**Hand-over after the visit to the university robotics labs**

The labs do research on walking and handling, and they show the results to visitors. They want a battery-powered humanoid robot that walks on two legs and has two arms. Together they would take 60 a year.

- **Size:** about 1.6 m to the crown, so that it can work at ordinary tables. It must pass a 900 mm doorway with its arms hanging.
- **Mass:** 65 kg at most with its battery, so that two people can get it on to a trolley.
- **Movement:** 29 driven axes, which their control software is written for; how they are shared out is open. It should walk at 1 m/s on level indoor floors. The knees must bend at least 115 degrees, for low shelves and for crouching before switch-off.
- **Arms:** at least 500 mm from shoulder to tool face. Each arm holds 3 kg at that face, stretched out, gripper included.
- **Tools:** the labs own grippers for an ISO 9409-1-31.5-4-M5 face, fed with 48 V and CAN.
- **Power:** 48 V, to suit their chargers. Two hours on a charge at a mean draw of 340 W.
- **Sight:** it must see the room and the work in front of its hands.
- **Stopping:** one button takes power from the limbs while the computer keeps its log. Releasing the button must not start them again.
- **Rough use:** first trials are done hanging from a hoist. Later it will sometimes fall on its back, and the battery must come through that.
- **Cables:** inside the body and limbs, because visitors and fixtures catch loose ones.
- **Repair:** lab technicians must be able to change a failed joint drive or its electronics with hand tools and a soldering iron.

The rooms are dry, heated and a little dusty.

---

**What the legs and arms must hold**

I planned on 50 kg. Adding up the pieces gives about 57 kg, an estimate until one is weighed. I size for the heavier figure plus two 3 kg loads: 63 kg.

- One leg, upright, level pelvis, hips 340 mm apart: 63 × 9.81 × 0.17 = 105 N m in hip roll.
- Arm stretched out: 3 × 9.81 × 0.561 = 16.5 N m from the load. The arm itself adds an estimated 12 N m.
- Walking at 1 m/s: I allow 60 degrees of knee bend in 0.2 s, or a mean of 300 degrees/s.

**1. Sharing out 29 axes**

Each leg has six (three at the hip, knee, two at the ankle) and each arm seven. The waist has one and the neck two. Hips stand at 824 mm, knees at 415, ankles at 90. The arms hang 12 degrees outward, clear of the hips, which makes the robot about 790 mm wide.

**2. One drive construction with the cable through its middle**

A single planetary stage of 10:1 on the large motor gives 2.4 × 10 × 0.85 = 20 N m, too little for a leg. A one-stage cycloidal set gives 29:1 in 18 mm of width and leaves room for a cable tube. Twenty-one drives are built this way:

| Joints | Ratio | Rated / peak, N m | Degrees/s |
|---|---|---|---|
| Hip pitch, knee | 29 | 59 / 150 | 351 |
| Hip roll | 53 | 108 / 170 | 192 |
| Waist, hip yaw, shoulder pitch and roll, ankle pitch | 25 | 29 / 80 | 576 |
| Arm twist, elbow, ankle roll | 43 | 18 / 45 | 558 |

At hip roll 29:1 would be overloaded; at the knee 53:1 would be too slow. Forearm twist, wrist pitch and neck use six bought 4 N m actuators, and wrist swing two of 3.3 N m.

Hip yaw, waist and arm twist carry all their bending on one bearing, so they get fuller crossed-roller sections: 50 × 80 × 13 and 35 × 60 × 10 mm. Hip pitch and shoulder pitch also rest on one output bearing each but keep the slimmer section; its tilting load is to be worked out against its rating, then tested.

**3. A pelvis that is a closed tube**

The hip pitch drives lie back to back in a 7075 tube, 128 mm across with a 3 mm wall. At 150 N m the shear is T/(2At) = 150,000/(2 × 11,900 × 3) = 2 MPa away from the openings. An open frame would lose this torsional stiffness.

Each hip roll drive is held at both ends. A yoke on its front alone would put the pitch torque into one output bearing. A rear arm therefore carries a 6905 bearing in its own plane, so the pitch torque pulls and pushes the arm without bending it.

**4. Keeping the knee drive off the knee**

On the knee axis the drive would sit 409 mm below the hip. In the thigh it sits 242 mm below, and its swing inertia falls by a factor of (409/242)² = 2.9. The price is a linkage: a 46 mm crank, an equal lever and a 167 mm link.

Over 130 degrees the crank swings 65 each side of square, so its shortest lever is 46 × cos 65° = 19.4 mm. Peak force is 150/0.0194 = 7.7 kN.

- When pulled, the 7075 link is most stressed at its eyes: 7,700/(2 × 4.5 × 8) = 107 MPa.
- Its 18 mm pins load their bushes with 7,700/(18 × 8) = 53 MPa; 10 mm pins would give 96. Fatigue at the eyes and at the pins' stepped shanks is to be worked out.
- A bridge with a needle bearing holds the crank's outer end and takes about two thirds of the force.
- The shin turns on two taper roller bearings on a 15 mm axle of 42CrMo4.

**5. An ankle with two independent axes**

Two rods from two calf drives could move both axes, but would couple them and crowd the calf. I use one drive and one central rod for pitch, and put the small roll drive at the ankle, accepting its mass there.

Crank and lever are both 60 mm. With toes fully down their lever is 60 × cos 55° = 34 mm, so 80 N m put 2.3 kN through rod ends rated at 10 kN. A spherical bearing in the heel supports the roll drive's far end.

**6. Arms and the tool face**

Shoulder roll and elbow also have a second support. The wrist pitch actuator lies across the forearm and works through equal 18 mm cranks; the swing actuator sits inside the wrist hub. The stem carries the ISO face with a 48 V and CAN socket in its centre.

**7. Torso, power and stopping**

Two 5 mm plates of 6061, 110 mm apart, are joined by cross members that hold waist, shoulders and neck; the battery stands on one of them. A ribbed aluminium guard behind the battery holds it and passes a blow into the rear plate. The two M8 eyes drawn for the hoist must be replaced (see the table). Cameras look out from head and chest.

A 48 V, 15 Ah pack holds 720 Wh. The stop button opens a contactor and a separate electronic switch. The computer has its own supply, and the motor rail returns only on command.

Cables run from drive to drive with plugs. At the knee a 190 mm loop bends to no less than 31 mm radius.

**8. Processes for 60 robots a year**

- **Drive parts:** turned from aluminium, then drilled and slotted on the mill.
- **Limb frames:** milled, mostly from 7075. Inside corners have cutter radii, and dowels locate many of the joints.
- **Torso plates:** laser cut, then tapped.
- **Covers:** sintered in PA12, mostly 1.8 mm thick, and painted. More than fifty shapes at this volume do not justify moulds. Screw bosses are built in.
- **Soles:** pressed in natural rubber and bonded on.

**To buy**

Motors, gear sets, bearings, seals, encoder rings, small actuators, rod ends, battery, contactor, computer, cameras, inertial unit, fans, switches, sockets and screws.

**Order of assembly**

1. Build and test each drive on the bench.
2. Fit waist and hip pitch drives to the pelvis.
3. Add hip blocks, roll drives, yokes and yaw drives, threading each cable before its joint closes.
4. Add thighs, shins, ankles and feet.
5. Build the torso, then add arms, neck and head.
6. Set the joint zeros, sweep every axis and test on the hoist.

Covers go on section by section: those of the pelvis before the legs, those of the torso before the arms, and those round the hip and shoulder roll drives before their yokes, which would block them.

With a drive out of the robot, its cap comes off with four screws. The encoder hub then unscrews and frees the board, once its motor wires are unsoldered.

**Check against the brief**

The changes called for below are not yet in the model that follows, and all of them hold up its release.

| Target | Verdict |
|---|---|
| 1.6 m to crown | Met: 1,600 mm; antennas reach 1,660 |
| 900 mm doorway | Met standing: about 55 mm each side; sway to be tested |
| 65 kg | Estimated 57 kg; to be weighed |
| 29 axes | Met |
| 1 m/s | Not shown: a smooth swing from rest to rest peaks at 300 × π/2 = 471 degrees/s, above the knee's 351. The gait or the ratio must change, which is to be worked out; gait to be tested |
| Knee 115 degrees | Met: 130; how long it can hold a deep crouch is to be tested |
| Reach 500 mm | Met: 561 |
| 3 kg an arm | To be tested: the shoulder needs about 28.5 of its rated 29 N m, 12 of them estimated. If the arm weighs more, its shoulder drives need a higher ratio |
| Tool face, 48 V and CAN | Face met: four M5 on 31.5 mm; the plug sits in its centre, so the fit of the labs' grippers round it is to be tested |
| 48 V chargers | The pack is 48 V and charges at 54.6 V; to be tested with the labs' chargers, once they confirm that voltage and at most 7 A |
| Two hours at 340 W | 720/340 = 2.1 h; to be tested on an aged pack. Below 680 Wh, 6% down, it misses: the pack needs more cells, their number and mass to be worked out, and a larger bay, as this one is full |
| Sight | Two depth cameras; coverage to be tested. The chest one looks level: if its field of view, to be worked out, misses hands at a table, its mount must tilt |
| Stop and restart | Provided by the circuit, which still lacks the arms' own cut-off and the legs' delay called for below; to be tested |
| Hoist, falls on the back | To be tested, but not on the present eyes: they are pulled across the shank and meant for a pull along it. Swivel hoist rings must replace them, each rated crosswise for the whole robot, and their fit in the back shell is to be checked. The guard lies against the pack, so its bending on to the cells in a fall is to be worked out first |
| Cables inside | Missed: short loops lie open behind wrists and ankles. Fabric gaiters must cover them; the joints' travel inside these is to be tested |
| Repair | Provided for; to be tried by a technician |
| A little dust | Not shown: the drives' outputs have lip seals, but their caps are open round the plugs and in the middle, round the turning encoder hub. Foam must close the gaps at the plugs, and felt rings those at the hubs |

**Weak spots still open**

- There are no brakes. Pressing stop makes the robot sink, so it crouches before a planned switch-off. It could fall on whoever pressed the button, so the stop must cut the arms at once but let the legs crouch first; a safety timer relay, which releasing the button can't halt, then cuts them after a delay to be worked out. As it can still topple, whoever pressed must step clear in that time, and a barrier must keep visitors beyond its fall.
- Hip roll has almost no reserve on one leg. With 3 kg held out on the far side it needs at least 123 N m, above its rating, so only briefly. The controller must set the other foot down before the motor overheats and lets it fall.
- With the arm out sideways, wrist swing holds 3 kg steadily only to about 40 mm beyond the tool face. The labs must say whether their grippers carry it further out, which would take a stronger actuator.
- Waist, hip yaw, shoulder pitch, arm twist and forearm twist have no hard stops. Without power they can twist their cables, so stops must be added. The controller must keep the chin off the collar.
- The pack gives 80 A at peak, so the controller must ration simultaneous leg peaks.
- Motor heat under the covers is still to be measured.

design.py (build123d, millimetres) builds the pieces and their assembly, and ends with product, the parts list, where each made piece names the folder of its shop programs. Its other words: bodies: what moves as one, the first standing still; joins: how the copies of a body hold; joints: a tree, each at 0 in the pose drawn; loops: pins that close a linkage; couples: gears, screws, belts and cables; cables: drawn only; order: each copy with the way it comes from, and how far; show: about six seconds of the product at work; yearly: how many are made in a year; spec: the ratings, loads, sizes and flows of such a product; drives: what moves each axis; tools: tool points with their payload; balances: it walks, flies, swims or balances. Part 1 of 5:

FILE: design.py
"""Bipedal humanoid, 1.6 m, 29 axes. It faces -y; its left side is +x."""
import functools
import math
from bisect import bisect
from dataclasses import dataclass, replace
from itertools import accumulate

from build123d import *


# ---------------------------------------------------------------- skeleton
LEG_X, HIP_Z, KNEE_Z, ANKLE_Z = 170, 824, 415, 90
SHOULDER_X, SHOULDER_Z, ARM_TILT = 234, 1324, 12  # the shoulder barrels rise outward, the arms hang square to them
ELBOW, WRIST, TOOL = -255, -495, -561  # along the arm, from the shoulder
WAIST_Z, NECK_Z, EAR_Z = 906, 1460, 1508
WALL = 1.8  # of all shells
LEAD_IN = 0.5
LEG_CABLE, MAIN_LEAD, SHIN_CABLE, ARM_CABLE, THIN_CABLE, LEAD = 6, 4.5, 4, 3.5, 3, 2
PITCH = {2.5: 0.45, 3: 0.5, 4: 0.7, 5: 0.8, 6: 1, 8: 1.25, 10: 1.5}  # ISO 261 coarse
CLEAR = {2.5: 2.9, 3: 3.4, 4: 4.5, 5: 5.5, 6: 6.6, 8: 9}  # ISO 273 medium
HEAD = {2.5: 4.5, 3: 5.5, 4: 7, 5: 8.5, 6: 10, 8: 13}  # ISO 4762
SINK = {2.5: (5, 2.7), 3: (6, 3.3), 4: (7.5, 4.5), 5: (9.5, 5.5), 6: (11, 6.5)}  # counterbores: diameter, depth
LENGTHS = (5, 6, 8, 10, 12, 16, 20, 25, 30, 35, 40, 45, 50, 55)

AL6061, AL7075, STEEL = "aluminium 6061-T6", "aluminium 7075-T6", "alloy steel 42CrMo4"
ANODISED, YELLOW, GREY, PALE, BLACK, GLOSS = "#1e1e1e anodised", "#fbc337 paint", "#adadad paint", "#d2d2d2 paint", "#242424 paint", "#101010 paint"
X, Y, Z = Vector(1, 0, 0), Vector(0, 1, 0), Vector(0, 0, 1)


# ---------------------------------------------------------------- drives
@dataclass(frozen=True)
class Hollow:
    """What runs round a drive's cable way."""
    name: str
    tube: float  # outside of the cable tube
    bore: float  # and its inside
    pilot: float  # spigot on the output flange
    cam: float  # seat of the reducer's eccentric
    bearing: tuple  # of the rotor: bore, outside, width, number
    lip: tuple  # behind the rear bearing: radius, distance from the motor
    scale: tuple  # of the encoders: outside, bore on the rotor shaft, radius of the sensor

    thread = property(lambda h: h.tube - 2)  # in the tube's end, for the hub of the output's scale
    centring = property(lambda h: h.thread + 0.6)  # the bore before that thread
    way = property(lambda h: h.thread - 2)  # through that hub
    flats = property(lambda h: h.cam - 1.4)
    board_hole = property(lambda h: h.tube + 2)


@dataclass(frozen=True)
class Plug:
    """A connector for 48 V and CAN; each driver board has two."""
    name: str
    pins: tuple  # place along the socket, hole
    size: tuple  # across, along, height of the socket, and with the plug in it
    window: tuple  # in the cap
    apart: float  # from the board's middle line
    cable: float  # where it leaves the plug, over the board


# Power contacts, their pitch and their holes are those of the XT30 and the XT60
SLIM_PLUG = Plug("Drive connector", ((-5.4, 2.2), (-0.4, 2.2), (3.4, 0.8), (5.9, 0.8)), (7.6, 16, 4.5, 10.4), (10, 20), 13, 9.1)
HEAVY_PLUG = Plug("Leg connector", ((-6.8, 4.5), (0.4, 4.5), (6, 0.8), (8.5, 0.8)), (8.2, 22, 8, 17), (10.6, 25), 17, 13)


@dataclass(frozen=True)
class Drive:
    """A hollow rotary drive. Its output face is z = 0, its body lies below; depths count down from that face."""
    name: str
    hollow: Hollow
    motor: tuple  # outside, stack, length over the windings, stator bore, rotor bore, bare rim, slots, poles
    bearing: tuple  # bore, outside, width, land that a shoulder covers
    reducer: tuple  # outside, width, ratio
    nose: float  # spigot that enters the link
    plate: float  # thickness of the link round the nose
    mount: tuple  # housing screws: size, radius, length
    output: tuple  # output screws: size, radius
    rating: tuple  # the motor's N m and rpm, the reducer's peak N m
    grams: tuple  # stator, rotor, output bearing, ring gear, carrier with its discs, eccentric
    plug: Plug = SLIM_PLUG
    flange: float = 6  # thickness of the output flange
    like: "Drive" = None  # the drive whose pieces it takes where it has none of its own

    winding = property(lambda s: (s.motor[2] - s.motor[1]) / 2)
    bearing_end = property(lambda s: SEAL_END + s.bearing[2])
    face = property(lambda s: s.bearing_end + 3.5)
    front = property(lambda s: s.face + RING_T)
    reducer_end = property(lambda s: s.bearing_end + s.reducer[1])
    stack = property(lambda s: s.reducer_end + 1 + s.winding)
    motor_end = property(lambda s: s.reducer_end + 1 + s.motor[2])
    board = property(lambda s: s.motor_end + 8)
    scales = property(lambda s: (s.board - SCALE_GAP - SCALE_T, s.board + BOARD_T + SCALE_GAP))
    tube_end = property(lambda s: s.scales[1] - HUB_STEP)
    back = property(lambda s: s.motor_end + 15.5)
    boss = property(lambda s: s.back + 4)
    step = property(lambda s: NOSE_BACK + s.plate)
    mount_seat = property(lambda s: NOSE_BACK + SINK[s.mount[0]][1])
    radius = property(lambda s: s.motor[0] / 2 + 5)
    wall_radius = property(lambda s: s.motor[0] / 2 + 2)
    body_radius = property(lambda s: max(s.wall_radius, s.mount[1] + s.mount[0] / 2 + 1.5))
    band = property(lambda s: s.motor_end - 5 if s.body_radius < s.radius else s.front + 13)  # where the housing's fluted end begins
    seat_radius = property(lambda s: s.mount[1] + SINK[s.mount[0]][0] / 2 + 2)  # of a link round the nose
    dowel = property(lambda s: s.flange + 10)
    pin_radius = property(lambda s: min(s.bearing[1] / 2 - s.bearing[3], s.reducer[0] / 2 - 3.5))
    board_radius = property(lambda s: s.motor[0] / 2 - 0.5)
    lead_radius = property(lambda s: (s.motor[0] / 2 - s.motor[5] + s.motor[3] / 2 + 1.3) / 2)
    plug_radius = property(lambda s: s.board_radius - 8.5)
    plug_angle = property(lambda s: round(math.degrees(math.atan(s.plug.apart / s.plug_radius))))
    duty = property(lambda s: {"rated": int(s.rating[0] * s.reducer[2] * EFFICIENCY), "peak": s.rating[2], "speed": int(6 * s.rating[1] / s.reducer[2])})

    def owner(self, word):
        """The drive whose piece of that kind it takes."""
        return self if f"{self.name} {word}" in PIECES else self.like


NOSE_BACK, SEAL_END, RING_T, EFFICIENCY = 1.5, 4.5, 2.5, 0.85
NIP = 0.05  # retainer and flange are finished this much short of the output bearing as measured, so their screws clamp its rings
PILOT_HIGH, DOWEL, DOWEL_LONG, DOWEL_OUT, SHORT_DOWEL = 2, 4, 16, 3, 10
BALL_6803, BALL_6805, BALL_6905 = (17, 26, 5, 6803), (25, 37, 7, 6805), (25, 42, 9, 6905)
HEEL_BEARING = (15, 26, 12, 9, 22)  # GE 15 C: bore, outside, widths of the inner and the outer ring, sphere
KNEE_BEARING, NEEDLES = (15, 35, 11.75), (17, 30, 13)  # 30202, NA4903
IDLER_BORE, END_FLOAT = 11, 0.1
ROLL_CONE, ROLL_COLLAR = (35, 12), (14, 17.5)  # on the hip roll drive's cap: radius at the foot of its cone and height; radius and height of its bearing's shoulder
SCALE_T, SCALE_GAP = 1.6, 1.4  # an encoder's scale, and its distance from the board: 0.4 over the sensor
FINE, HUB_STEP, HUB_PILOT, HUB_SHANK, HUB_FLANGE = 0.5, 0.4, 1, 6.5, 1.4  # the scale's hub: pitch, seat before the scale, lengths of its pilot and its whole shank, flange
HUB_RUN_OUT, HUB_BORE = 2.3, 3  # from its seat: where its thread ends, and where that of the tube begins
BOARD_T, BOARD_LAND, LEAD_STEP, LEAD_D = 1.6, 1.2, 20, 1.6
CORD, CORD_GAP = 1.5, 1.2  # an O-ring, squeezed by a fifth, holds the board against the cap
THERMISTOR = (62, 2.2, 0.6)  # angle on the board, pitch of its two wires, their thickness
CAP_SCREW, FLUTE, LUG = 2.5, 6.2, 8.5  # the flutes between the cap's screws: radius at their ends, and its centre's distance from a screw
WIDE = Hollow("Wide", 18, 16.4, 24, 23, BALL_6805, (17.4, 4.5), (34, 21, 13.5))
NARROW = Hollow("Narrow", 10, 7.5, 20, 15, BALL_6803, (11.3, 3.6), (30, 14, 11.25))
LARGE = Drive("Large", WIDE, (100, 15, 27, 75, 62, 2.5, 24, 28), (60, 76, 8, 2.5), (82, 18, 29), 82, 10, (5, 47, 20), (6, 22), (2.4, 1700, 150), (505, 177, 90, 275, 260, 17), HEAVY_PLUG)
MEDIUM = Drive("Medium", WIDE, (85, 13, 24, 63, 51, 2.2, 18, 20), (50, 66, 8, 2.5), (70, 16, 25), 71, 9, (4, 40.5, 20), (4, 19), (1.4, 2400, 80), (333, 120, 80, 185, 165, 14))
SMALL = Drive("Small", NARROW, (60, 10, 19, 43, 33, 1.8, 18, 20), (40, 51, 5, 1.75), (56, 15, 43), 56, 7, (3, 32, 20), (4, 15), (0.5, 4000, 45), (139, 54, 27, 119, 95, 8))
ROLL = replace(LARGE, name="Hip roll", reducer=(82, 18, 53), rating=(*LARGE.rating[:2], 170), like=LARGE)  # holds the body on one leg
ANKLE = replace(SMALL, name="Ankle roll", bearing=(40, 65, 10, 3), nose=69, plate=10, mount=(3, 38, 25), grams=(*SMALL.grams[:2], 160, 147, 115, 8), like=SMALL)  # the robot stands on its bearings
# At hip yaw, waist and arm twist one bearing carries all the bending of what hangs on it.
# 50 x 80 x 13: 20.9 kN static, 670 N m, against 181 at the hip and 300 at the waist; 35 x 60 x 10: 9.1 kN, 210 N m, against 62
SWIVEL = replace(MEDIUM, name="Yaw", bearing=(50, 80, 13, 4), nose=85, plate=14, mount=(4, 47.5, 25), output=(5, 19), grams=(*MEDIUM.grams[:2], 270, 225, 190, 14), plug=HEAVY_PLUG, flange=10, like=MEDIUM)
TWIST = replace(SMALL, name="Arm twist", bearing=(35, 60, 10, 3), nose=64, plate=10, mount=(3, 35.5, 25), output=(4, 14), grams=(*SMALL.grams[:2], 130, 133, 105, 8), like=SMALL)
MINI_D, MINI_LONG, MINI_OUT, MINI_MOUNT, MINI_SCREWS, MINI_PILOT = 57, 51, 35, 25, 13, 12  # bought servo actuator
SWING_D, SWING_LONG, SWING_OUT, SWING_MOUNT, SWING_SCREWS, SWING_PILOT = 40, 44, 33, 15, 13.5, 18  # and that of the wrist's second axis

# ---------------------------------------------------------------- the list of pieces
PIECES, HOLES, SPIGOTS, PROFILES, AT_WORK = {}, {}, {}, {}, []


def piece(name, entry, sizes=()):
    """Enters a piece, or one for each size of drive, in the list."""
    def enter(make):
        names = {(s,): f"{s.name} {name}" for s in sizes} or {(): name}
        for args, full in names.items():
            PIECES[full] = entry(*args) if callable(entry) else dict(entry)
            if "bought" not in PIECES[full]:
                PIECES[full]["folder"] = full.lower().replace(" ", "_")

        @functools.cache
        @functools.wraps(make)
        def build(*args):
            AT_WORK.append(names[args])
            HOLES[names[args]] = []
            shape = make(*args)
            AT_WORK.pop()
            return shape
        return build
    return enter


def made(name, material=AL6061, finish=ANODISED, sizes=()):
    return piece(name, {"material": material, "finish": finish}, sizes)


def fine_thread(h, male, start, end):
    """An entry for a bare piece with the thread of the scale's hub between two depths."""
    return {"material": AL7075, "finish": "aluminium", "threads": [{"male": male, "d": h.thread, "pitch": FINE, "from": [0, 0, -round(start, 2)], "to": [0, 0, -round(end, 2)]}]}


def printed(name, finish):
    return made(name, "PA12", finish)


def bought(name, what, finish="steel", **more):
    return piece(name, {"bought": what, "finish": finish, **more})


# ---------------------------------------------------------------- sketches and features
def spot(axis, u, v, w):
    """Sketches across X lie in (y, z), across Y in (x, z), across Z in (x, y)."""
    return Vector(w, u, v) if axis is X else Vector(u, w, v) if axis is Y else Vector(u, v, w)


def polygon(*corners):
    """An outline through corners (u, v) or (u, v, radius), as a list of arcs and points."""
    out = []
    for k, (u, v, *r) in enumerate(corners):
        p = complex(u, v)
        a, b = ((q := complex(*corners[i % len(corners)][:2]) - p) / abs(q) for i in (k - 1, k + 1))
        if r and r[0]:
            half, mid = math.acos((a.conjugate() * b).real) / 2, (a + b) / abs(a + b)
            out.append((p + a * r[0] / math.tan(half), p + mid * r[0] * (1 / math.sin(half) - 1), p + b * r[0] / math.tan(half)))
        else:
            out.append((p,))
    return out


def belt(*wheels):
    """The outline that a belt takes round circles (u, v, radius), anticlockwise; a negative radius bends it inward."""
    normals, out = [], []
    for (u0, v0, r0), (u1, v1, r1) in zip(wheels, wheels[1:] + wheels[:1]):
        d = complex(u1 - u0, v1 - v0)
        s = (r0 - r1) / abs(d)
        normals.append(d / abs(d) * complex(s, -math.sqrt(1 - s * s)))
    for k, (u, v, r) in enumerate(wheels):
        a, b, c = normals[k - 1], normals[k], complex(u, v)
        turn = math.atan2((b / a).imag, (b / a).real)
        turn = turn % math.tau if r > 0 else -(-turn % math.tau)
        out.append((c + a * r, c + a * r * complex(math.cos(turn / 2), math.sin(turn / 2)), c + b * r) if r else (c,))
    return out


def hollow_corner(radius, half, fillet):
    """How far along a neck of that half width the centre of its fillet to a circle lies."""
    return math.sqrt((radius + fillet) ** 2 - (half + fillet) ** 2) + 0.01


def box(u0, u1, v0, v1, r=0):
    return polygon((u0, v0, r), (u1, v0, r), (u1, v1, r), (u0, v1, r))


def disc(u, v, r):
    return [(complex(u, v), r)]


def oblong(u, v0, v1, r):
    return belt((u, v0, r), (u, v1, r))


def gusset(u, v, du, dv):
    """The fillet that a cutter leaves in a square inside corner; it runs out at (u + du, v) and (u, v + dv)."""
    return polygon((u, v, abs(du)), (u + du, v), (u + du, v - dv / 4), (u - du / 4, v - dv / 4), (u - du / 4, v + dv), (u, v + dv))


def both(*half):
    """Corners or circles of the right half, from the bottom up, and their mirror images."""
    return (*half, *((-c[0], *c[1:]) for c in half[::-1] if c[0]))


def sketch(axis, w, outline):
    at = lambda p: spot(axis, p.real, p.imag, w)
    if len(outline[0]) == 2:
        return Face(Wire.make_circle(outline[0][1], Plane(at(outline[0][0]), z_dir=axis)))
    edges = []
    for part, after in zip(outline, outline[1:] + outline[:1]):
        if len(part) == 3:
            edges.append(Edge.make_three_point_arc(*map(at, part)))
        if abs(part[-1] - after[0]) > 1e-6:
            edges.append(Edge.make_line(at(part[-1]), at(after[0])))
    return Face(Wire(edges))


def prism(axis, w0, w1, outline):
    return Solid.extrude(sketch(axis, w0, outline), axis * (w1 - w0))


def pad(axis, w0, w1, *outlines, mode=Mode.ADD):
    extrude([sketch(axis, w0, o) for o in outlines], w1 - w0, dir=axis, mode=mode)


def pocket(axis, w0, w1, *outlines):
    pad(axis, w0, w1, *outlines, mode=Mode.SUBTRACT)


def trim(axis, w0, w1, outline):
    pad(axis, w0, w1, outline, mode=Mode.INTERSECT)


def rod(start, way, d, length):
    return Solid.make_cylinder(d / 2, length, Plane(Vector(start), z_dir=way))


def spun(profile, at=Plane.XY):
    """A solid of revolution from corners (radius, z) or (radius, z, corner radius)."""
    return at * Solid.revolve(sketch(Y, 0, polygon(*profile)), 360, Axis.Z)


def turned(*corners, edge=0.3):
    """Revolves a section (radius, z) about z, with its outside corners broken."""
    points = [complex(*c) for k, c in enumerate(corners) if c != corners[k - 1]]
    area = sum((a.conjugate() * b).imag for a, b in zip(points, points[1:] + points[:1]))
    points, profile = points if area > 0 else points[::-1], []
    for k, p in enumerate(points):
        a, b = points[k - 1] - p, points[(k + 1) % len(points)] - p
        size = min(edge, 0.4 * abs(a), 0.4 * abs(b))
        square = (b.conjugate() * a).imag > 0.9 * abs(a) * abs(b) and p.real > 0 and size > 0.1
        profile += [p + a / abs(a) * size, p + b / abs(b) * size] if square else [p]
    profile = [(round(p.real, 3), round(p.imag, 3)) for p in profile]
    if AT_WORK:
        PROFILES[AT_WORK[-1]] = profile
    revolve(sketch(Y, 0, polygon(*profile)), Axis.Z)


def holes(points, way, d, depth, kind="drill", through=True, sink=None, lead=0):
    """Holes from points along way. kind: drill, ream, bore or tap; sink: a counterbore; lead: a chamfer at the mouth (1), the far end (-1) or both (2)."""
    r = d / 2
    mouth = [(sink[0] / 2, 0), (sink[0] / 2, sink[1]), (r, sink[1])] if sink else [(r + LEAD_IN, 0), (r, LEAD_IN)] if lead > 0 else [(r, 0)]
    end = [(r, depth - LEAD_IN), (r + LEAD_IN, depth), (0, depth)] if lead in (-1, 2) else [(r, depth), (0, depth)]
    if kind == "tap" and not through:  # the core hole runs on under the thread
        core, floor = round(d - PITCH[d] + 0.001, 2) / 2, depth + 2.5 * PITCH[d]
        end = [(r, depth), (core, depth), (core, floor), (0, floor + 0.36 * core)]
    if kind == "ream" and not through:  # and the drill under the reamer
        end = [(r, depth), (r - 0.1, depth), (r - 0.1, depth + 1.3), (0, depth + 1.3 + 0.36 * (r - 0.1))]
    add([spun([(0, 0), *mouth, *end], Plane(Vector(p), z_dir=way)) for p in points], mode=Mode.SUBTRACT)
    HOLES[AT_WORK[-1]] += [dict(at=tuple(Vector(p)), along=tuple(way), d=d, depth=depth, kind=kind, through=through, sink=sink, lead=lead) for p in points]


def tapped(points, way, d, depth, through=False):
    holes(points, way, d, depth, "tap", through)


def cleared(points, way, size, depth, grip=None):
    """Clearance holes; with grip, counterbored until that much is left under the head."""
    holes(points, way, CLEAR[size], depth, sink=grip and (SINK[size][0], depth - grip))


def dowel_holes(points, way, depth, through=True, slip=False):
    holes(points, way, DOWEL + 0.05 * slip, depth, "ream", through)


def spigot(at, way, d, length, collar, collar_long):
    """A bearing's seat with its lead-in, on a collar that stands on at."""
    r, tip = d / 2, collar_long + length
    add(spun([(0, 0), (collar / 2, 0), (collar / 2, collar_long), (r, collar_long), (r, tip - LEAD_IN), (r - LEAD_IN, tip), (0, tip)], Plane(Vector(at), z_dir=way)))
    SPIGOTS[AT_WORK[-1]] = dict(at=tuple(Vector(at) + way * tip), along=tuple(-way), d=d)


def circle_of(at, radius, z, count=6, start=30):
    return [at.from_local_coords((radius * math.cos(a), radius * math.sin(a), z)) for a in (math.radians(start + 360 * k / count) for k in range(count))]


def axis_at(origin, way, across):
    return Plane(Vector(origin), x_dir=across, z_dir=way)


def nose_seat(s, at, lead=-1):
    """The bore and counterbored holes by which a link holds a drive's housing."""
    holes(circle_of(at, 0, -NOSE_BACK, 1), -at.z_dir, s.nose, s.plate, "bore", lead=lead)
    cleared(circle_of(at, s.mount[1], -NOSE_BACK), -at.z_dir, s.mount[0], s.plate, s.plate - SINK[s.mount[0]][1])


def output_seat(s, at, thick, grip=None):
    """The pilot bore, dowel hole and screw holes by which a link sits on a drive's output."""
    holes(circle_of(at, 0, thick, 1), -at.z_dir, s.hollow.pilot, thick, "bore", lead=-1)
    dowel_holes(circle_of(at, s.output[1], thick, 1, 0), -at.z_dir, thick, slip=True)
    cleared(circle_of(at, s.output[1], thick), -at.z_dir, s.output[0], thick, grip)


def mini_seat(at, thick, grip=None):
    holes(circle_of(at, 0, thick, 1), -at.z_dir, MINI_PILOT, thick, "ream")
    cleared(circle_of(at, MINI_SCREWS, thick, 4, 45), -at.z_dir, 3, thick, grip)


def mini_front(at, thick):
    holes(circle_of(at, 0, thick - 1, 1), -at.z_dir, MINI_OUT + 2, thick, "bore")
    cleared(circle_of(at, MINI_MOUNT, thick - 1, 4, 45), -at.z_dir, 3, thick, thick - SINK[3][1])


def mini_rear(at, thick):
    cleared(circle_of(at, MINI_MOUNT, -MINI_LONG - thick, 4, 45), at.z_dir, 3, thick)


def idler(axis, u, v, face, tip):
    """A spigot that runs in the bearing of a drive's cap, from an arm's face to its tip."""
    bore, _, width, _ = BALL_6803
    spigot(spot(axis, u, v, face), axis * math.copysign(1, tip - face), bore - 0.01, width, bore + 2.4, abs(tip - face) - width)


# ---------------------------------------------------------------- pieces of the drives
SIZES = (LARGE, MEDIUM, SMALL)
BOARDS, CASES = (*SIZES, SWIVEL), (*SIZES, ANKLE, SWIVEL, TWIST)
GEARS = (*CASES, ROLL)


def deep(*corners, **how):
    turned(*((r, -t) for r, t in corners), **how)


def ring(bore, outside, top, bottom, **how):
    deep((bore / 2, top), (outside / 2, top), (outside / 2, bottom), (bore / 2, bottom), **how)


def cap_screws(s, depth):
    return circle_of(Plane.XY, s.radius - 2.5, -depth, 4, 45)


def leads(s, depth):
    return [p for k in (-1, 0, 1) for p in circle_of(Plane.XY, s.lead_radius, -depth, 1, k * LEAD_STEP)]


def thermistor(s, depth, side=-1):
    """The places of its two wires. The board lies turned over, so there side is 1."""
    angle, pitch, _ = THERMISTOR
    at = Plane.XY.offset(-depth).rotated((0, 0, side * angle))
    return [at.from_local_coords((s.lead_radius, k * pitch / 2, 0)) for k in (-1, 1)]


def retainer_screws(s, depth, at=Plane.XY):
    """They lie between the link's screws, which clamp the same stack."""
    return circle_of(at, s.mount[1] - 0.5, -depth, 6, 0)


def under_plugs(s, shape):
    return [Rot(0, 0, 180 + k * s.plug_angle) * shape for k in (-1, 1)]


def flats(h, top, bottom, play=0):
    return [prism(Z, -bottom, -top, box(*sorted((k * (h.flats - play) / 2, k * h.cam * 0.6)), -h.cam / 3, h.cam / 3)) for k in (1, -1)]


def flutes(s):
    """They leave a thin wall, and a lug for each screw of the cap."""
    wall = s.wall_radius + 0.1
    centre, half = wall + FLUTE + 0.01, math.pi / 4 - LUG / s.radius
    ends = [[(centre * math.cos(k * math.pi / 2 + a), centre * math.sin(k * math.pi / 2 + a), FLUTE) for a in (-half, half)] for k in range(4)]
    return [belt(first, (first[0] + last[0], first[1] + last[1], 0), last, (0, 0, -wall)) for first, last in ends]


@made("housing", sizes=CASES)
def make_housing(s):
    gear, coil, stator, end = s.reducer[0] / 2, s.motor[0] / 2 - s.motor[5] + 0.5, s.motor[0] / 2 + 0.025, s.motor_end + 5
    size, radius, length = s.mount
    waist = [(s.radius, s.band), (s.body_radius, s.band)] * (s.body_radius != s.radius)
    mouth = [(radius - 4.5, s.front), (radius - 4.5, s.reducer_end - 3), (gear, s.reducer_end - 3)] if radius - 4.5 > gear + 2 else [(gear, s.front)]
    with BuildPart() as housing:
        deep(*mouth, (gear, s.reducer_end), (coil, s.reducer_end), (coil, s.stack), (stator, s.stack), (stator, end), (s.radius, end), *waist, (s.body_radius, s.front))
        pocket(Z, -end, -s.band, *flutes(s))
        tapped(circle_of(Plane.XY, radius, -s.front), -Z, size, math.ceil(s.mount_seat + length - s.front + 2 * PITCH[size]))
        tapped(retainer_screws(s, s.front), -Z, CAP_SCREW, math.ceil(s.step + SINK[CAP_SCREW][1] + 13 - s.front))
        tapped(cap_screws(s, end), Z, CAP_SCREW, 5.5)
    return housing.part


@made("bearing retainer", AL7075, sizes=CASES)
def make_bearing_retainer(s):
    _, outside, _, land = s.bearing
    lip, seat, nose, face = outside / 2 - land, outside / 2, s.nose / 2 - 0.02, s.face - NIP
    with BuildPart() as retainer:  # it draws the output bearing's outer ring on to the ring gear, and that on to the housing
        deep((lip, NOSE_BACK), (lip, SEAL_END), (seat, SEAL_END), (seat, face - 0.8), (seat + 0.8, face), (s.body_radius, face), (s.body_radius, s.step), (nose, s.step), (nose, NOSE_BACK + 0.8), (nose - 0.8, NOSE_BACK))
        cleared(circle_of(Plane.XY, s.mount[1], -s.step), -Z, s.mount[0], face - s.step)
        cleared(retainer_screws(s, s.step), -Z, CAP_SCREW, face - s.step, face - s.step - SINK[CAP_SCREW][1])
    return retainer.part


@made("flange", AL7075, sizes=CASES)
def make_flange(s):
    bore, _, _, land = s.bearing
    tube, pilot, end = s.hollow.tube / 2, s.hollow.pilot / 2 - 0.02, s.flange - NIP
    with BuildPart() as flange:  # it draws the inner ring on to the carrier
        deep((tube, 1 - PILOT_HIGH), (tube + 1.1, 1 - PILOT_HIGH), (tube + 1.1, -PILOT_HIGH), (pilot, -PILOT_HIGH), (pilot, 0), (bore / 2 + land, 0), (bore / 2 + land, SEAL_END),
             (bore / 2, SEAL_END), (bore / 2, end), (tube, end))
        cleared(circle_of(Plane.XY, s.output[1], 0), -Z, s.output[0], end)
        dowel_holes([(s.output[1], 0, 0)], -Z, end)
    return flange.part


@piece("cable tube", lambda s: fine_thread(s.hollow, False, s.tube_end - HUB_BORE, s.tube_end - HUB_SHANK - 1), CASES)
def make_cable_tube(s):
    h, end = s.hollow, s.tube_end
    r, bore, thread, core, neck = h.tube / 2, h.bore / 2, h.thread / 2, (h.thread - FINE) / 2, end - HUB_SHANK - 3
    with BuildPart() as tube:  # the scale's hub screws into its end: a plain bore centres it and the end face stops it
        deep((bore, -PILOT_HIGH), (r + 1, -PILOT_HIGH), (r + 1, 1 - PILOT_HIGH), (r + 0.02, 1 - PILOT_HIGH), (r + 0.02, s.flange), (r - 0.03, s.flange + 1), (r - 0.03, end),
             (h.centring / 2, end), (h.centring / 2, end - HUB_BORE), (core, end - HUB_BORE), *[(core, neck), (bore, neck - 1)] * (bore > core), edge=0.2)
        pocket(Z, HUB_SHANK + 1 - end, -end, disc(0, 0, thread))
    return tube.part


@piece("scale hub", lambda h: fine_thread(h, True, -HUB_STEP - HUB_SHANK, -HUB_STEP - HUB_RUN_OUT), (WIDE, NARROW))
def make_scale_hub(h):
    way, thread, seat, flange, tip, top = h.way / 2, h.thread / 2, h.tube / 2 - 0.03, h.tube / 2 + 1.8, -HUB_STEP - HUB_SHANK, SCALE_T + HUB_FLANGE
    pilot, neck = h.centring / 2 - 0.01, -HUB_STEP - HUB_PILOT
    with BuildPart() as hub:  # the output's scale is bonded against its flange; unscrewed, it frees the driver board
        deep((way, tip), (thread, tip), (thread, neck - LEAD_IN), (pilot, neck), (pilot, -HUB_STEP), (seat, -HUB_STEP), (seat, SCALE_T), (flange, SCALE_T), (flange, top), (way + 0.8, top), (way, top - 0.8), edge=0.2)
        pocket(Z, -top, -SCALE_T, *(box(*sorted((k * (h.tube + 1) / 2, k * h.tube)), -flange, flange) for k in (1, -1)))  # for a 19 or an 11 mm spanner
    return hub.part


@made("rotor shaft", AL7075, "aluminium", sizes=SIZES)
def make_rotor_shaft(s):
    h, (journal, _, width, _) = s.hollow, s.hollow.bearing
    bore, cam, seat, collar, drum, stub = h.tube / 2 + 0.5, h.cam / 2 - 0.015, journal / 2 + 0.003, journal / 2 + 1.2, s.motor[4] / 2 - 0.02, h.scale[1] / 2 - 0.03
    first, rear, last = s.reducer_end - 1 + width, s.stack + s.motor[1] + 1.5, s.motor_end + h.lip[1] - width
    with BuildPart() as shaft:
        deep((bore, s.bearing_end + 5), (cam, s.bearing_end + 5), (cam, s.reducer_end - 2.5), (seat, s.reducer_end - 2.5), (seat, first), (collar, first),
             (collar, rear - 7), (drum, rear - 7), (drum, rear), (drum + 1.5, rear), (drum + 1.5, rear + 1), (collar, rear + 1), (collar, last), (seat, last),
             (seat, s.scales[0]), (stub, s.scales[0]), (stub, s.scales[0] + SCALE_T), (bore, s.scales[0] + SCALE_T))
        add(flats(h, s.bearing_end, s.reducer_end - 2.5, 0.04), mode=Mode.SUBTRACT)  # they drive the eccentric
        if drum > 20:
            holes(circle_of(Plane.XY, (drum + collar) / 2, 7 - rear, 8), -Z, round(drum - collar - 4), 8)
    return shaft.part


@made("end shield", sizes=BOARDS)
def make_end_shield(s):
    h, e, spigot, board = s.hollow, s.motor_end, s.motor[0] / 2, s.board_radius
    seat, hub, lip, stop, scale = h.bearing[1] / 2, e + h.lip[1] - h.bearing[2], h.lip[0], e + h.lip[1] + END_FLOAT, h.scale[0] / 2 + 0.4
    recess = [(scale, e + 6), (scale, stop + 1), (lip, stop + 1)] if scale > lip else [(lip, e + 6)]  # the rotor's scale runs in it
    with BuildPart() as shield:
        deep((seat, hub), (seat + 2, hub), (seat + 2, e + 3.5), (spigot, e + 3.5), (spigot, e + 5), (s.radius, e + 5), (s.radius, e + 11), (board + 0.2, e + 11), (board + 0.2, s.board - CORD_GAP),
             (board - CORD, s.board - CORD_GAP), (board - CORD, e + 6), *recess, (lip, stop), (seat, stop))
        cleared(cap_screws(s, e + 11), Z, CAP_SCREW, 6)
        holes([*leads(s, e + 6), sum(thermistor(s, e + 6), Vector()) / 2], Z, 4.2, 2.5)
        pocket(Z, -e - 11, -e - 5, *flutes(s))
        if h is WIDE:
            vent = min(20, board - 27)
            pocket(Z, -e - 6, -e - 3.5, *(disc(p.X, p.Y, vent / 2) for angle in (83, 123, 237, 277) for p in circle_of(Plane.XY, seat + 4 + vent / 2, 0, 1, angle)))
        (_, pin), *_, (reach, _) = s.plug.pins
        add(under_plugs(s, prism(Z, -e - 6.5, -e - 3, oblong(s.plug_radius, -reach, reach, pin / 2 + 1.1))), mode=Mode.SUBTRACT)  # clear of the plugs' pins
    return shield.part


@piece("cap", lambda s: {"material": AL7075 if s in (ANKLE, ROLL) else AL6061, "finish": ANODISED}, GEARS)
def make_cap(s):
    e, inside, top, rim, hub = s.motor_end, s.board_radius - BOARD_LAND, s.board + BOARD_T, s.board_radius + 0.4, s.hollow.tube / 2 + 2.5
    if s is ANKLE:  # a spigot for the bearing in the heel
        seat, root, tip = HEEL_BEARING[0] / 2 - 0.005, s.boss + 0.5, s.boss + 0.5 + HEEL_BEARING[2]
        middle = [(rim, s.back + 1), (15, s.back + 1), (15, s.boss), (seat + 1.5, s.boss), (seat + 1.5, root), (seat, root), (seat, tip), (5, tip), (5, s.back), (hub, s.back), (hub, s.back - 2)]
    elif s is ROLL:  # a stiff cone with a spigot for the bearing in the hip's rear arm
        (foot, high), (collar, root), seat, bore = ROLL_CONE, ROLL_COLLAR, BALL_6905[0] / 2 - 0.005, BALL_6905[0] / 2 - 3.5
        tip = s.back + root + BALL_6905[2]
        middle = [(rim, s.back + 1.5), (foot, s.back + 1.5), (collar + 1, s.back + high), (collar, s.back + high), (collar, s.back + root), (seat, s.back + root), (seat, tip), (bore, tip),
                  (bore, s.back + high - 4), (collar, s.back + high - 4), (foot - 1, s.back - 2)]
    elif s in (MEDIUM, SMALL):  # a seat for the bearing of a rear arm
        seat, floor = BALL_6803[1] / 2 - 0.01, s.boss - BALL_6803[2]
        middle = [(rim, s.back), (seat + 2, s.back), (seat + 2, s.boss), (seat, s.boss), (seat, floor), (11.3, floor), (11.3, s.back - 2)]
    else:
        middle = [(rim, s.back), (hub, s.back), (hub, s.back - 2)]
    with BuildPart() as cap:
        deep((inside, top), (s.board_radius + 0.17, top), (s.board_radius + 0.17, e + 11), (s.radius, e + 11), (s.radius, e + 13), (rim, e + 13), *middle, (inside, s.back - 2))
        cleared(cap_screws(s, e + 13), Z, CAP_SCREW, 2)
        across, along = s.plug.window
        window = prism(Z, -s.back - 2, 2.5 - s.back, box(s.plug_radius - across / 2, s.plug_radius + across / 2, -along / 2, along / 2, 2.2))
        add(under_plugs(s, window), mode=Mode.SUBTRACT)
    return cap.part


@made("driver board", "FR4", "green", sizes=BOARDS)
def make_driver_board(s):
    with BuildPart() as board:
        pad(Z, 0, BOARD_T, disc(0, 0, s.board_radius))
        pocket(Z, 0, BOARD_T, disc(0, 0, s.hollow.board_hole / 2), *(disc(p.X, p.Y, LEAD_D / 2 + 0.1) for p in leads(s, 0)), *(disc(p.X, p.Y, THERMISTOR[2] / 2 + 0.1) for p in thermistor(s, 0, 1)))
        add([hole for y, d in s.plug.pins for hole in under_plugs(s, rod((s.plug_radius, y, 0), Z, d, BOARD_T))], mode=Mode.SUBTRACT)
    return board.part


@piece("board ring", lambda s: {"bought": f"ORING {2 * (s.board_radius - CORD):g}x{CORD:g}", "material": "rubber NBR", "finish": "black rubber"}, SIZES)
def make_board_ring(s):
    with BuildPart() as cord:
        Torus(s.board_radius - CORD / 2, CORD / 2)
    return cord.part


def connector(plug):
    """The socket on the board and the plug on the cable are drawn as one piece"""
    across, along, socket, high = plug.size
    with BuildPart() as pair:
        pad(Z, 0, socket, box(0.6 - across / 2, across / 2 - 0.6, 0.5 - along / 2, along / 2 - 0.5, 1))
        pad(Z, socket, high, box(-across / 2, across / 2, -along / 2, along / 2, 1.5))
    return pair.part


@bought(SLIM_PLUG.name, "keyed connector with two power contacts of the XT30 size (15 A, 30 A peak) and two for CAN, upright socket with angled crimp plug", "black plastic", material="PA6", grams=3)
def make_drive_connector():
    return connector(SLIM_PLUG)


@bought(HEAVY_PLUG.name, "keyed connector with two power contacts of the XT60 size (30 A, 60 A peak) and two for CAN, upright socket with angled crimp plug", "black plastic", material="PA6", grams=8)
def make_leg_connector():
    return connector(HEAVY_PLUG)


def motor_entry(part):
    return lambda s: {"bought": f"frameless torque motor {s.motor[0]} x {s.motor[1]}, bore {s.motor[4]}, {s.rating[0]} N m, 48 V, {s.rating[1]} rpm, with thermistor",
                      "material": ("laminated silicon steel, potted copper", "steel ring with neodymium magnets")[part], "finish": ("copper", "nickel")[part], "grams": s.grams[part]}


@piece("stator", motor_entry(0), SIZES)
def make_stator(s):
    outside, stack, _, bore, _, rim, slots, _ = s.motor
    a, b, coil, eye = s.stack, s.stack + stack, outside / 2 - rim, bore / 2 + 1.3
    with BuildPart() as stator:
        deep((bore / 2, a), (eye, a), (eye, a - s.winding), (coil, a - s.winding), (coil, a), (outside / 2, a), (outside / 2, b), (coil, b), (coil, s.motor_end), (eye, s.motor_end), (eye, b), (bore / 2, b), edge=0.5)
        with Locations((0, 0, -a - stack / 2)), PolarLocations(bore / 2, slots):
            Box(2, 1.2, stack, mode=Mode.SUBTRACT)
        for places, d in ((leads(s, s.motor_end), LEAD_D), (thermistor(s, s.motor_end), THERMISTOR[2])):
            add([rod(p, -Z, d, s.board + BOARD_T + 1 - s.motor_end) for p in places])
    return stator.part


@piece("rotor", motor_entry(1), SIZES)
def make_rotor(s):
    _, stack, _, gap, bore, _, _, poles = s.motor
    with BuildPart() as rotor:
        ring(bore, gap - 1.2, s.stack - 1.5, s.stack + stack + 1.5)
        with Locations((0, 0, -s.stack - stack / 2)), PolarLocations(gap / 2 - 0.6, poles):
            Box(4, 0.5, stack + 4, mode=Mode.SUBTRACT)
    return rotor.part


def bearing_entry(share):
    return lambda s: {"bought": "crossed roller bearing {} x {} x {}".format(*s.bearing), "material": "bearing steel", "finish": "ground steel", "grams": round(share * s.grams[2])}


@piece("output bearing outer", bearing_entry(0.55), CASES)
def make_output_bearing_outer(s):
    bore, outside, width, _ = s.bearing
    p, c, h = (bore + outside) / 4 + 0.25, SEAL_END + width / 2, width / 4
    with BuildPart() as outer:
        deep((p, SEAL_END), (outside / 2, SEAL_END), (outside / 2, s.bearing_end), (p, s.bearing_end), (p, c + h), (p + h, c), (p, c - h), edge=0.4)
    return outer.part


@piece("output bearing inner", bearing_entry(0.45), CASES)
def make_output_bearing_inner(s):
    bore, outside, width, _ = s.bearing
    p, c, h = (bore + outside) / 4, SEAL_END + width / 2, width / 4
    with BuildPart() as inner:  # the rollers are drawn as one ridge
        deep((bore / 2, SEAL_END), (p - 0.25, SEAL_END), (p - 0.25, c - h - 0.4), (p + h + 0.15, c), (p - 0.25, c + h + 0.4), (p - 0.25, s.bearing_end), (bore / 2, s.bearing_end), edge=0.4)
    return inner.part


# Slim gear sets and seals of these sizes are ordered from their makers to the drives' sizes.
# A set has one roller more in its ring than its ratio, and two lobed discs on the eccentric; discs and rollers are drawn as one with the carrier
def reducer_entry(part):
    return lambda s: {"bought": f"hollow cycloidal reducer set {s.reducer[0]} x {s.reducer[1]}, {s.reducer[2]} to 1, {s.rating[2]} N m peak, flanged for a {s.bearing[1]} mm bearing",
                      "material": "bearing steel", "finish": "steel", "grams": s.grams[3 + part]}


@piece("ring gear", reducer_entry(0), GEARS)
def make_ring_gear(s):
    (_, outside, _, land), (_, journal, width, _), lip = s.bearing, s.hollow.bearing, s.hollow.lip[0]
    a, b, gear, seat, nose, flange = s.bearing_end, s.reducer_end, s.reducer[0] / 2 - 0.015, journal / 2 - 0.01, outside / 2 - 0.015, s.mount[1] + CLEAR[s.mount[0]] / 2 + 1
    with BuildPart() as case:
        deep((outside / 2 - land, a), (nose, a), (nose, s.face), (flange, s.face), (flange, s.front), (gear, s.front), (gear, b), (seat + 2, b), (seat + 2, b - 1 + width), (seat, b - 1 + width), (seat, b - 1),
             (lip, b - 1), (lip, b - 2), (s.pin_radius, b - 2), (s.pin_radius, s.face), (outside / 2 - land, s.face))
        cleared(circle_of(Plane.XY, s.mount[1], -s.face), -Z, s.mount[0], RING_T)
        cleared(retainer_screws(s, s.face), -Z, CAP_SCREW, RING_T)
    return case.part


@piece("planet carrier", reducer_entry(1), GEARS)
def make_planet_carrier(s):
    bore, _, _, land = s.bearing
    a, b, tube, cam, discs = s.bearing_end, s.reducer_end - 2.5, s.hollow.tube / 2 + 0.3, s.hollow.cam / 2 + 2.8, s.pin_radius - 0.3
    with BuildPart() as carrier:
        deep((tube, s.flange), (bore / 2, s.flange), (bore / 2, a), (bore / 2 + land, a), (bore / 2 + land, a + 4.5), (discs, a + 4.5), (discs, b), (cam, b), (cam, a + 4.5), (tube, a + 4.5))
        tapped(circle_of(Plane.XY, s.output[1], -s.flange), -Z, s.output[0], 10.5)
        dowel_holes([(s.output[1], 0, -s.flange)], -Z, s.dowel - DOWEL_OUT - s.flange, False)
    return carrier.part


@piece("eccentric", reducer_entry(2), GEARS)
def make_eccentric(s):
    h = s.hollow
    with BuildPart() as eccentric:  # its two cams and their needles are drawn as one ring
        ring(h.cam, h.cam + 5, s.bearing_end + 5, s.reducer_end - 2.5)
        add([flat & rod((0, 0, 0), -Z, h.cam + 2, s.reducer_end) for flat in flats(h, s.bearing_end + 5, s.reducer_end - 2.5)])
    return eccentric.part


@piece("lip seal", lambda s: {"bought": f"shaft seal {s.bearing[0] + 2 * s.bearing[3]:g} x {s.bearing[1] - 2 * s.bearing[3]:g} x 2.5, NBR", "material": "rubber NBR", "finish": "black rubber", "grams": 2}, CASES)
def make_lip_seal(s):
    bore, outside, _, land = s.bearing
    lip, case = bore / 2 + land - 0.3, outside / 2 - land + 0.1  # both drawn as moulded
    with BuildPart() as seal:
        deep((lip + 0.8, NOSE_BACK), (case, NOSE_BACK), (case, 4), (lip + 0.8, 4), (lip, 3.4), (lip, 3), edge=0)
    return seal.part


def ball_ring(sizes, outer):
    bore, outside, width, _ = sizes
    part = bore + 0.32 * (outside - bore)
    with BuildPart() as race:
        ring(*((part + 0.2, outside) if outer else (bore, part)), -width, 0)
    return race.part


@bought("Bearing 6803 outer", "BEARING 6803")
def make_bearing_6803_outer():
    return ball_ring(BALL_6803, True)


@bought("Bearing 6803 inner", "BEARING 6803")
def make_bearing_6803_inner():
    return ball_ring(BALL_6803, False)


@bought("Bearing 6805 outer", "BEARING 6805")
def make_bearing_6805_outer():
    return ball_ring(BALL_6805, True)


@bought("Bearing 6805 inner", "BEARING 6805")
def make_bearing_6805_inner():
    return ball_ring(BALL_6805, False)


IDLER = "deep groove ball bearing 6905-2RS, bore 25, outside 42, width 9, 4.3 kN static"


@bought("Bearing 6905 outer", IDLER, material="bearing steel 100Cr6", grams=28)
def make_bearing_6905_outer():
    return ball_ring(BALL_6905, True)


@bought("Bearing 6905 inner", IDLER, material="bearing steel 100Cr6", grams=14)
def make_bearing_6905_inner():
    return ball_ring(BALL_6905, False)


# Each encoder is a sensor on the board 0.4 from its own scale, whose poles are 1.5 long at most.
# Such a field falls by a factor of eight in each millimetre, so the other scale, 3 mm further off, gives under 0.3 % of it.
def scale_entry(bore):
    return lambda h: {"bought": f"magnetic nonius ring {h.scale[0]} x {bore(h)} x {SCALE_T}, 32 and 31 pole pairs, ferrite on a steel back", "material": "ferrite on steel", "finish": "black plastic", "grams": 6}


@piece("rotor scale", scale_entry(lambda h: h.scale[1]), (WIDE, NARROW))
def make_rotor_scale(h):
    with BuildPart() as scale:
        ring(h.scale[1], h.scale[0], 0, SCALE_T, edge=0)
    return scale.part


@piece("output scale", scale_entry(lambda h: h.tube), (WIDE, NARROW))
def make_output_scale(h):
    with BuildPart() as scale:
        ring(h.tube, h.scale[0], 0, SCALE_T, edge=0)
    return scale.part


def dowel_pin(length):
    with BuildPart() as dowel:
        turned((0, 0), (DOWEL / 2 + 0.006, 0), (DOWEL / 2 + 0.006, length), (0, length))  # m6
    return dowel.part


@bought("Dowel", f"ISO2338 {DOWEL}x{DOWEL_LONG}")
def make_dowel():
    return dowel_pin(DOWEL_LONG)


@bought("Long dowel", f"ISO2338 {DOWEL}x{SWIVEL.dowel}")
def make_long_dowel():
    return dowel_pin(SWIVEL.dowel)


@bought("Short dowel", f"ISO2338 {DOWEL}x{SHORT_DOWEL}")
def make_short_dowel():
    return dowel_pin(SHORT_DOWEL)


MINI = "planetary servo actuator 57 x 51, 10 to 1, 48 V, 4 N m rated, 12 peak, two encoders, CAN"


@bought("Mini actuator case", MINI, ANODISED, material="aluminium", grams=260)
def make_mini_actuator_case():
    with BuildPart() as case:
        deep((0, MINI_LONG), (MINI_D / 2, MINI_LONG), (MINI_D / 2, 1), (MINI_OUT / 2 + 0.05, 1), (MINI_OUT / 2 + 0.05, 5), (19, 5), (19, 9), (0, 9), edge=0.6)
        tapped(circle_of(Plane.XY, MINI_MOUNT, -1, 4, 45), -Z, 3, 7)
        tapped(circle_of(Plane.XY, MINI_MOUNT, -MINI_LONG, 4, 45), Z, 3, 7)
        pocket(X, -MINI_D / 2, 5 - MINI_D / 2, box(-11, 11, 4 - MINI_LONG, 11 - MINI_LONG, 1))  # two keyed sockets
    return case.part


@bought("Mini actuator output", MINI, material="steel", grams=50)
def make_mini_actuator_output():
    with BuildPart() as output:
        deep((0, -2), (MINI_PILOT / 2 - 0.02, -2), (MINI_PILOT / 2 - 0.02, 0), (MINI_OUT / 2, 0), (MINI_OUT / 2, 5.05), (18.95, 5.05), (18.95, 8.95), (0, 8.95))
        tapped(circle_of(Plane.XY, MINI_SCREWS, 0, 4, 45), -Z, 3, 7)
    return output.part


SWING_SERVO = "strain wave servo actuator 40 x 44, 100 to 1, 48 V, 3.3 N m rated, 6.6 peak, two encoders, CAN"


@bought("Swing actuator case", SWING_SERVO, ANODISED, material="aluminium", grams=160)
def make_swing_actuator_case():
    with BuildPart() as case:
        deep((0, SWING_LONG), (SWING_D / 2 - 0.02, SWING_LONG), (SWING_D / 2 - 0.02, 1), (SWING_OUT / 2 + 0.05, 1), (SWING_OUT / 2 + 0.05, 5), (18, 5), (18, 9), (0, 9), edge=0.6)
        tapped(circle_of(Plane.XY, SWING_MOUNT, -SWING_LONG, 4, 45), Z, 3, 7)
        pocket(Z, -SWING_LONG, 3 - SWING_LONG, box(-3.5, 3.5, -8, 8, 1))  # two keyed sockets
    return case.part


@bought("Swing actuator output", SWING_SERVO, "blackened steel", material="steel", grams=45)
def make_swing_actuator_output():
    with BuildPart() as output:
        deep((0, -5), (SWING_PILOT / 2 - 0.02, -5), (SWING_PILOT / 2 - 0.02, 0), (SWING_OUT / 2, 0), (SWING_OUT / 2, 5.05), (17.95, 5.05), (17.95, 8.95), (0, 8.95))
        tapped(circle_of(Plane.XY, SWING_SCREWS, 0, 6, 0), -Z, 3, 7)
    return output.part


# ---------------------------------------------------------------- standard screws
@functools.cache
def make_screw(standard, d, length):
    """ISO 4762 cap screws, ISO 7380 button screws and pan-head screws for plastics."""
    r = d / 2
    tip = [(0, -length), (0.3, -length), (r, 0.8 * d - length)] if standard == "TAPPING" else [(0, -length), (0.76 * r, -length), (r, 0.12 * d - length)]
    head = {"ISO4762": lambda: [(HEAD[d] / 2, 0), (HEAD[d] / 2, 0.9 * d), (0.45 * HEAD[d], d), (0, d)],
            "ISO7380": lambda: [(0.95 * d if d < 8 else 7, 0), (0.95 * d if d < 8 else 7, 0.08 * d), (0.75 * d, 0.33 * d), (0.4 * d, 0.55 * d), (0, 0.55 * d)],
            "TAPPING": lambda: [(2.75, 0), (2.75, 1.3), (1.8, 2.4), (0, 2.4)]}[standard]()
    with BuildPart() as screw:
        revolve(sketch(Y, 0, polygon(*tip, (r, 0), *head)), Axis.Z)
        with BuildSketch(Plane.XY.offset(head[-1][1])):
            RegularPolygon((0.4 if standard == "ISO4762" else 0.31) * d, 6, major_radius=False)
        extrude(amount=-0.35 * d, mode=Mode.SUBTRACT)
    return screw.part


# ---------------------------------------------------------------- pelvis: origin between the hips
PITCH_OUT, FRAME_R, FRAME_WALL, FRAME_END, FRAME_IN, PAD_TOP, PAD_HALF = 95, 64, 3, 85, LARGE.radius + 0.6, WAIST_Z - HIP_Z, 30
WAIST = axis_at((0, 0, PAD_TOP), -Z, Y)
PELVIS_POSTS = [(x, PAD_HALF, 74) for x in (-24, 24)]
IMU_SCREWS = [(0, y, -FRAME_IN) for y in (-12, 12)]
RIM_T, RIM_CIRCLE, RIM_DEPTH = 4.5, (FRAME_R + FRAME_IN) / 2, PITCH_OUT - FRAME_END
SPEAKER_AT, LIGHTS = Vector(0, -56, 37), [Vector(x, -62, -20) for x in (-62, 62)]


def rim_screws(at, depth=RIM_DEPTH):
    return circle_of(at, RIM_CIRCLE, -depth, 8, 0)


def rim_dowels(at, depth=RIM_DEPTH):
    return [p for angle in (10, 170) for p in circle_of(at, RIM_CIRCLE, -depth, 1, angle)]

@made("Pelvis frame", AL7075)
def make_pelvis_frame():
    foot, ends = hollow_corner(FRAME_R, PAD_HALF, 8.5), [axis_at((k * PITCH_OUT, 0, 0), X * k, -Z * k) for k in (1, -1)]
    with BuildPart() as frame:  # a closed tube from hip to hip: 150 N m twist its wall with 2 MPa
        pad(X, -FRAME_END, FRAME_END, disc(0, 0, FRAME_R))
        pad(X, -PAD_HALF, PAD_HALF, belt((0, 0, FRAME_R), (PAD_HALF + 8.5, foot, -8.5), (PAD_HALF, PAD_TOP, 0), (-PAD_HALF, PAD_TOP, 0), (-PAD_HALF - 8.5, foot, -8.5)))
        with BuildSketch(Plane.YZ) as room:  # ribs take the hip plates' screws, flats the waist screws and the inertial unit
            Circle(FRAME_R - FRAME_WALL)
            Rectangle(2 * FRAME_R, 2 * FRAME_IN, mode=Mode.INTERSECT)
            with Locations([(p.X, p.Y) for p in rim_screws(Plane.XY) if abs(p.X) > 1]):
                Circle(RIM_CIRCLE - FRAME_IN, mode=Mode.SUBTRACT)
            fillet(room.vertices(), 8.2)
        extrude(amount=FRAME_END, both=True, mode=Mode.SUBTRACT)
        flat, reach = FRAME_IN + FRAME_WALL, FRAME_END - 13  # between the rims the wall follows the flats inside
        pocket(Z, -FRAME_R, -flat, box(-reach, reach, -50, 50))
        pocket(Z, flat, FRAME_R, *(box(k * PAD_HALF, k * reach, -50, 50) for k in (1, -1)))
        pocket(Y, 30, FRAME_R, box(-18, 18, -44, 10, 8.2))  # the plugs are reached through here
        pocket(Y, -FRAME_R, -30, box(-20, 20, 14, 50, 8.2))  # behind the speaker
        pocket(Y, -FRAME_R, -45, *(box(p.X - 5, p.X + 5, p.Z - 12, p.Z + 19, 4.2) for p in LIGHTS))
        for at in ends:
            tapped(rim_screws(at), -at.z_dir, 4, 9)
            dowel_holes(rim_dowels(at), -at.z_dir, SHORT_DOWEL - RIM_T, False)
        holes([WAIST.origin], -Z, WIDE.pilot, PAD_TOP - FRAME_IN, "bore", lead=1)
        dowel_holes(circle_of(WAIST, SWIVEL.output[1], 0, 1, 0), -Z, 5, False, slip=True)
        cleared(circle_of(WAIST, SWIVEL.output[1], 0), -Z, SWIVEL.output[0], PAD_TOP - FRAME_IN)
        holes(circle_of(WAIST, SWIVEL.output[1], PAD_TOP + FRAME_IN + FRAME_WALL), Z, 7.5, FRAME_WALL)  # for the key that drives the waist screws
        cleared([(x, y, z - FRAME_WALL) for x, y, z in IMU_SCREWS], Z, 3, FRAME_WALL)
        tapped(PELVIS_POSTS, -Y, 3, 7)
    return frame.part


@made("Hip plate", AL7075)
def make_hip_plate():
    s, pilot, top = LARGE, FRAME_IN - 0.03, RIM_DEPTH - RIM_T
    with BuildPart() as plate:  # closes an end of the pelvis and holds the hip's pitch drive
        deep((s.nose / 2, NOSE_BACK), (s.radius - 1, NOSE_BACK), (s.radius - 1, top), (FRAME_R, top), (FRAME_R, RIM_DEPTH), (pilot, RIM_DEPTH), (pilot, s.step), (s.nose / 2, s.step), edge=0.5)
        cleared(circle_of(Plane.XY, s.mount[1], -NOSE_BACK), -Z, s.mount[0], s.plate, s.step - s.mount_seat)
        cleared(rim_screws(Plane.XY, top), -Z, 4, RIM_T)
        dowel_holes(rim_dowels(Plane.XY, top), -Z, RIM_T, slip=True)
    return plate.part


@printed("Waist liner", BLACK)
def make_waist_liner():
    seat, top = WIDE.bore / 2 - 0.1, SWIVEL.tube_end - HUB_SHANK - 4
    with BuildPart() as liner:  # keeps the legs' cables off the waist drive's tube; it ends short of the scale's hub
        add(spun([(seat - 1, PILOT_HIGH + 4), (seat, PILOT_HIGH + 4), (seat, -top), (seat - 1, -top)]))
    return liner.part


# ---------------------------------------------------------------- hip and shoulder: origin where the axes cross, x outward
@dataclass(frozen=True)
class Knuckle:
    """A block on the pitch drive holds the roll drive; a yoke on that holds the twist drive."""
    drive: Drive
    lower: Drive
    pitch_x: float
    roll_y: float
    twist_z: float
    flange: tuple  # thickness, radius
    web: tuple  # round the block's corner: half height, fillet, the radius that the covers leave it and the x where they end
    arm: tuple  # front arm: outer y, inner y, half width, end radius
    rear: tuple  # rear arm: inner y, thickness, half width, screw size, their places, depth of their thread
    posts: tuple  # heights of the cover's screws on the rear arm
    drum_posts: tuple  # x and z of the drum cover's screws

    pitch = property(lambda k: axis_at((k.pitch_x, 0, 0), X, -Z))
    roll = property(lambda k: axis_at((0, k.roll_y, 0), -Y, X))
    twist = property(lambda k: axis_at((0, 0, k.twist_z), -Z, Y))
    base_z = property(lambda k: k.twist_z + NOSE_BACK)
    rear_face = property(lambda k: k.rear[0] + k.rear[1])
    rear_screws = property(lambda k: [Vector(x, k.rear[0], k.base_z + k.lower.plate / 2) for place in k.rear[4] for x in (-place, place)])
    rear_dowel = property(lambda k: sum(k.rear_screws, Vector()) / len(k.rear_screws))
    cover_posts = property(lambda k: [(0, k.rear_face, z) for z in k.posts])
    drum_screws = property(lambda k: [(k.drum_posts[0], k.roll_y + NOSE_BACK, z) for z in (-k.drum_posts[1], k.drum_posts[1])])


YOKE_GRIP = 5
HIP = Knuckle(ROLL, SWIVEL, PITCH_OUT - LEG_X, -40, -156, (10, 33), (30, 14, 43, -58), (-60, -51.5, 28, 33), (51.5, 8, 27, 5, (17,), 8.5), (-45, -125), (-55, 10))
SHOULDER = Knuckle(MEDIUM, TWIST, -65, -33.5, -126, (9, 24.5), (21, 9, 34.3, -44), (-45, -39, 20, 26), (41.5, 7, 15, 4, (7,), 7.5), (-35, -100), (-48, 7))


def knuckle_block(k):
    s, (thick, radius), (web, blend, room, clear), front = k.drive, k.flange, k.web, k.roll_y + NOSE_BACK
    root, back = k.pitch_x + thick, front + s.plate
    neck, waist = -hollow_corner(s.radius, web, 6.2), -hollow_corner(radius, web, 4.2)
    with BuildPart() as block:  # both torques cross its corner, so that is deep and has a large fillet
        pad(X, k.pitch_x, root, belt((0, 0, radius), (waist, web + 4.2, -4.2), (front, web, 0), (front, -web, 0), (waist, -web - 4.2, -4.2)))
        pad(Y, front, back, belt((0, 0, s.radius), (neck, web + 6.2, -6.2), (root, web, 0), (root, -web, 0), (neck, -web - 6.2, -6.2)))
        pad(Z, -web, web, gusset(root, back, blend, blend))
        add(prism(X, k.pitch_x, clear, box(-60, 60, -60, 60)) - prism(X, k.pitch_x, clear, disc(0, 0, room)), mode=Mode.SUBTRACT)
        pocket(Y, back, 0, disc(0, 0, s.body_radius + 0.6))
        nose_seat(s, k.roll)
        holes([k.pitch.origin], X, s.hollow.pilot, thick, "bore", lead=1)
        dowel_holes(circle_of(k.pitch, s.output[1], 0, 2, 0), X, thick, slip=True)  # one for each side
        cleared(circle_of(k.pitch, s.output[1], thick + blend), -X, s.output[0], thick + blend, thick)
        tapped(k.drum_screws, Y, 3, 6.5)
    return block.part
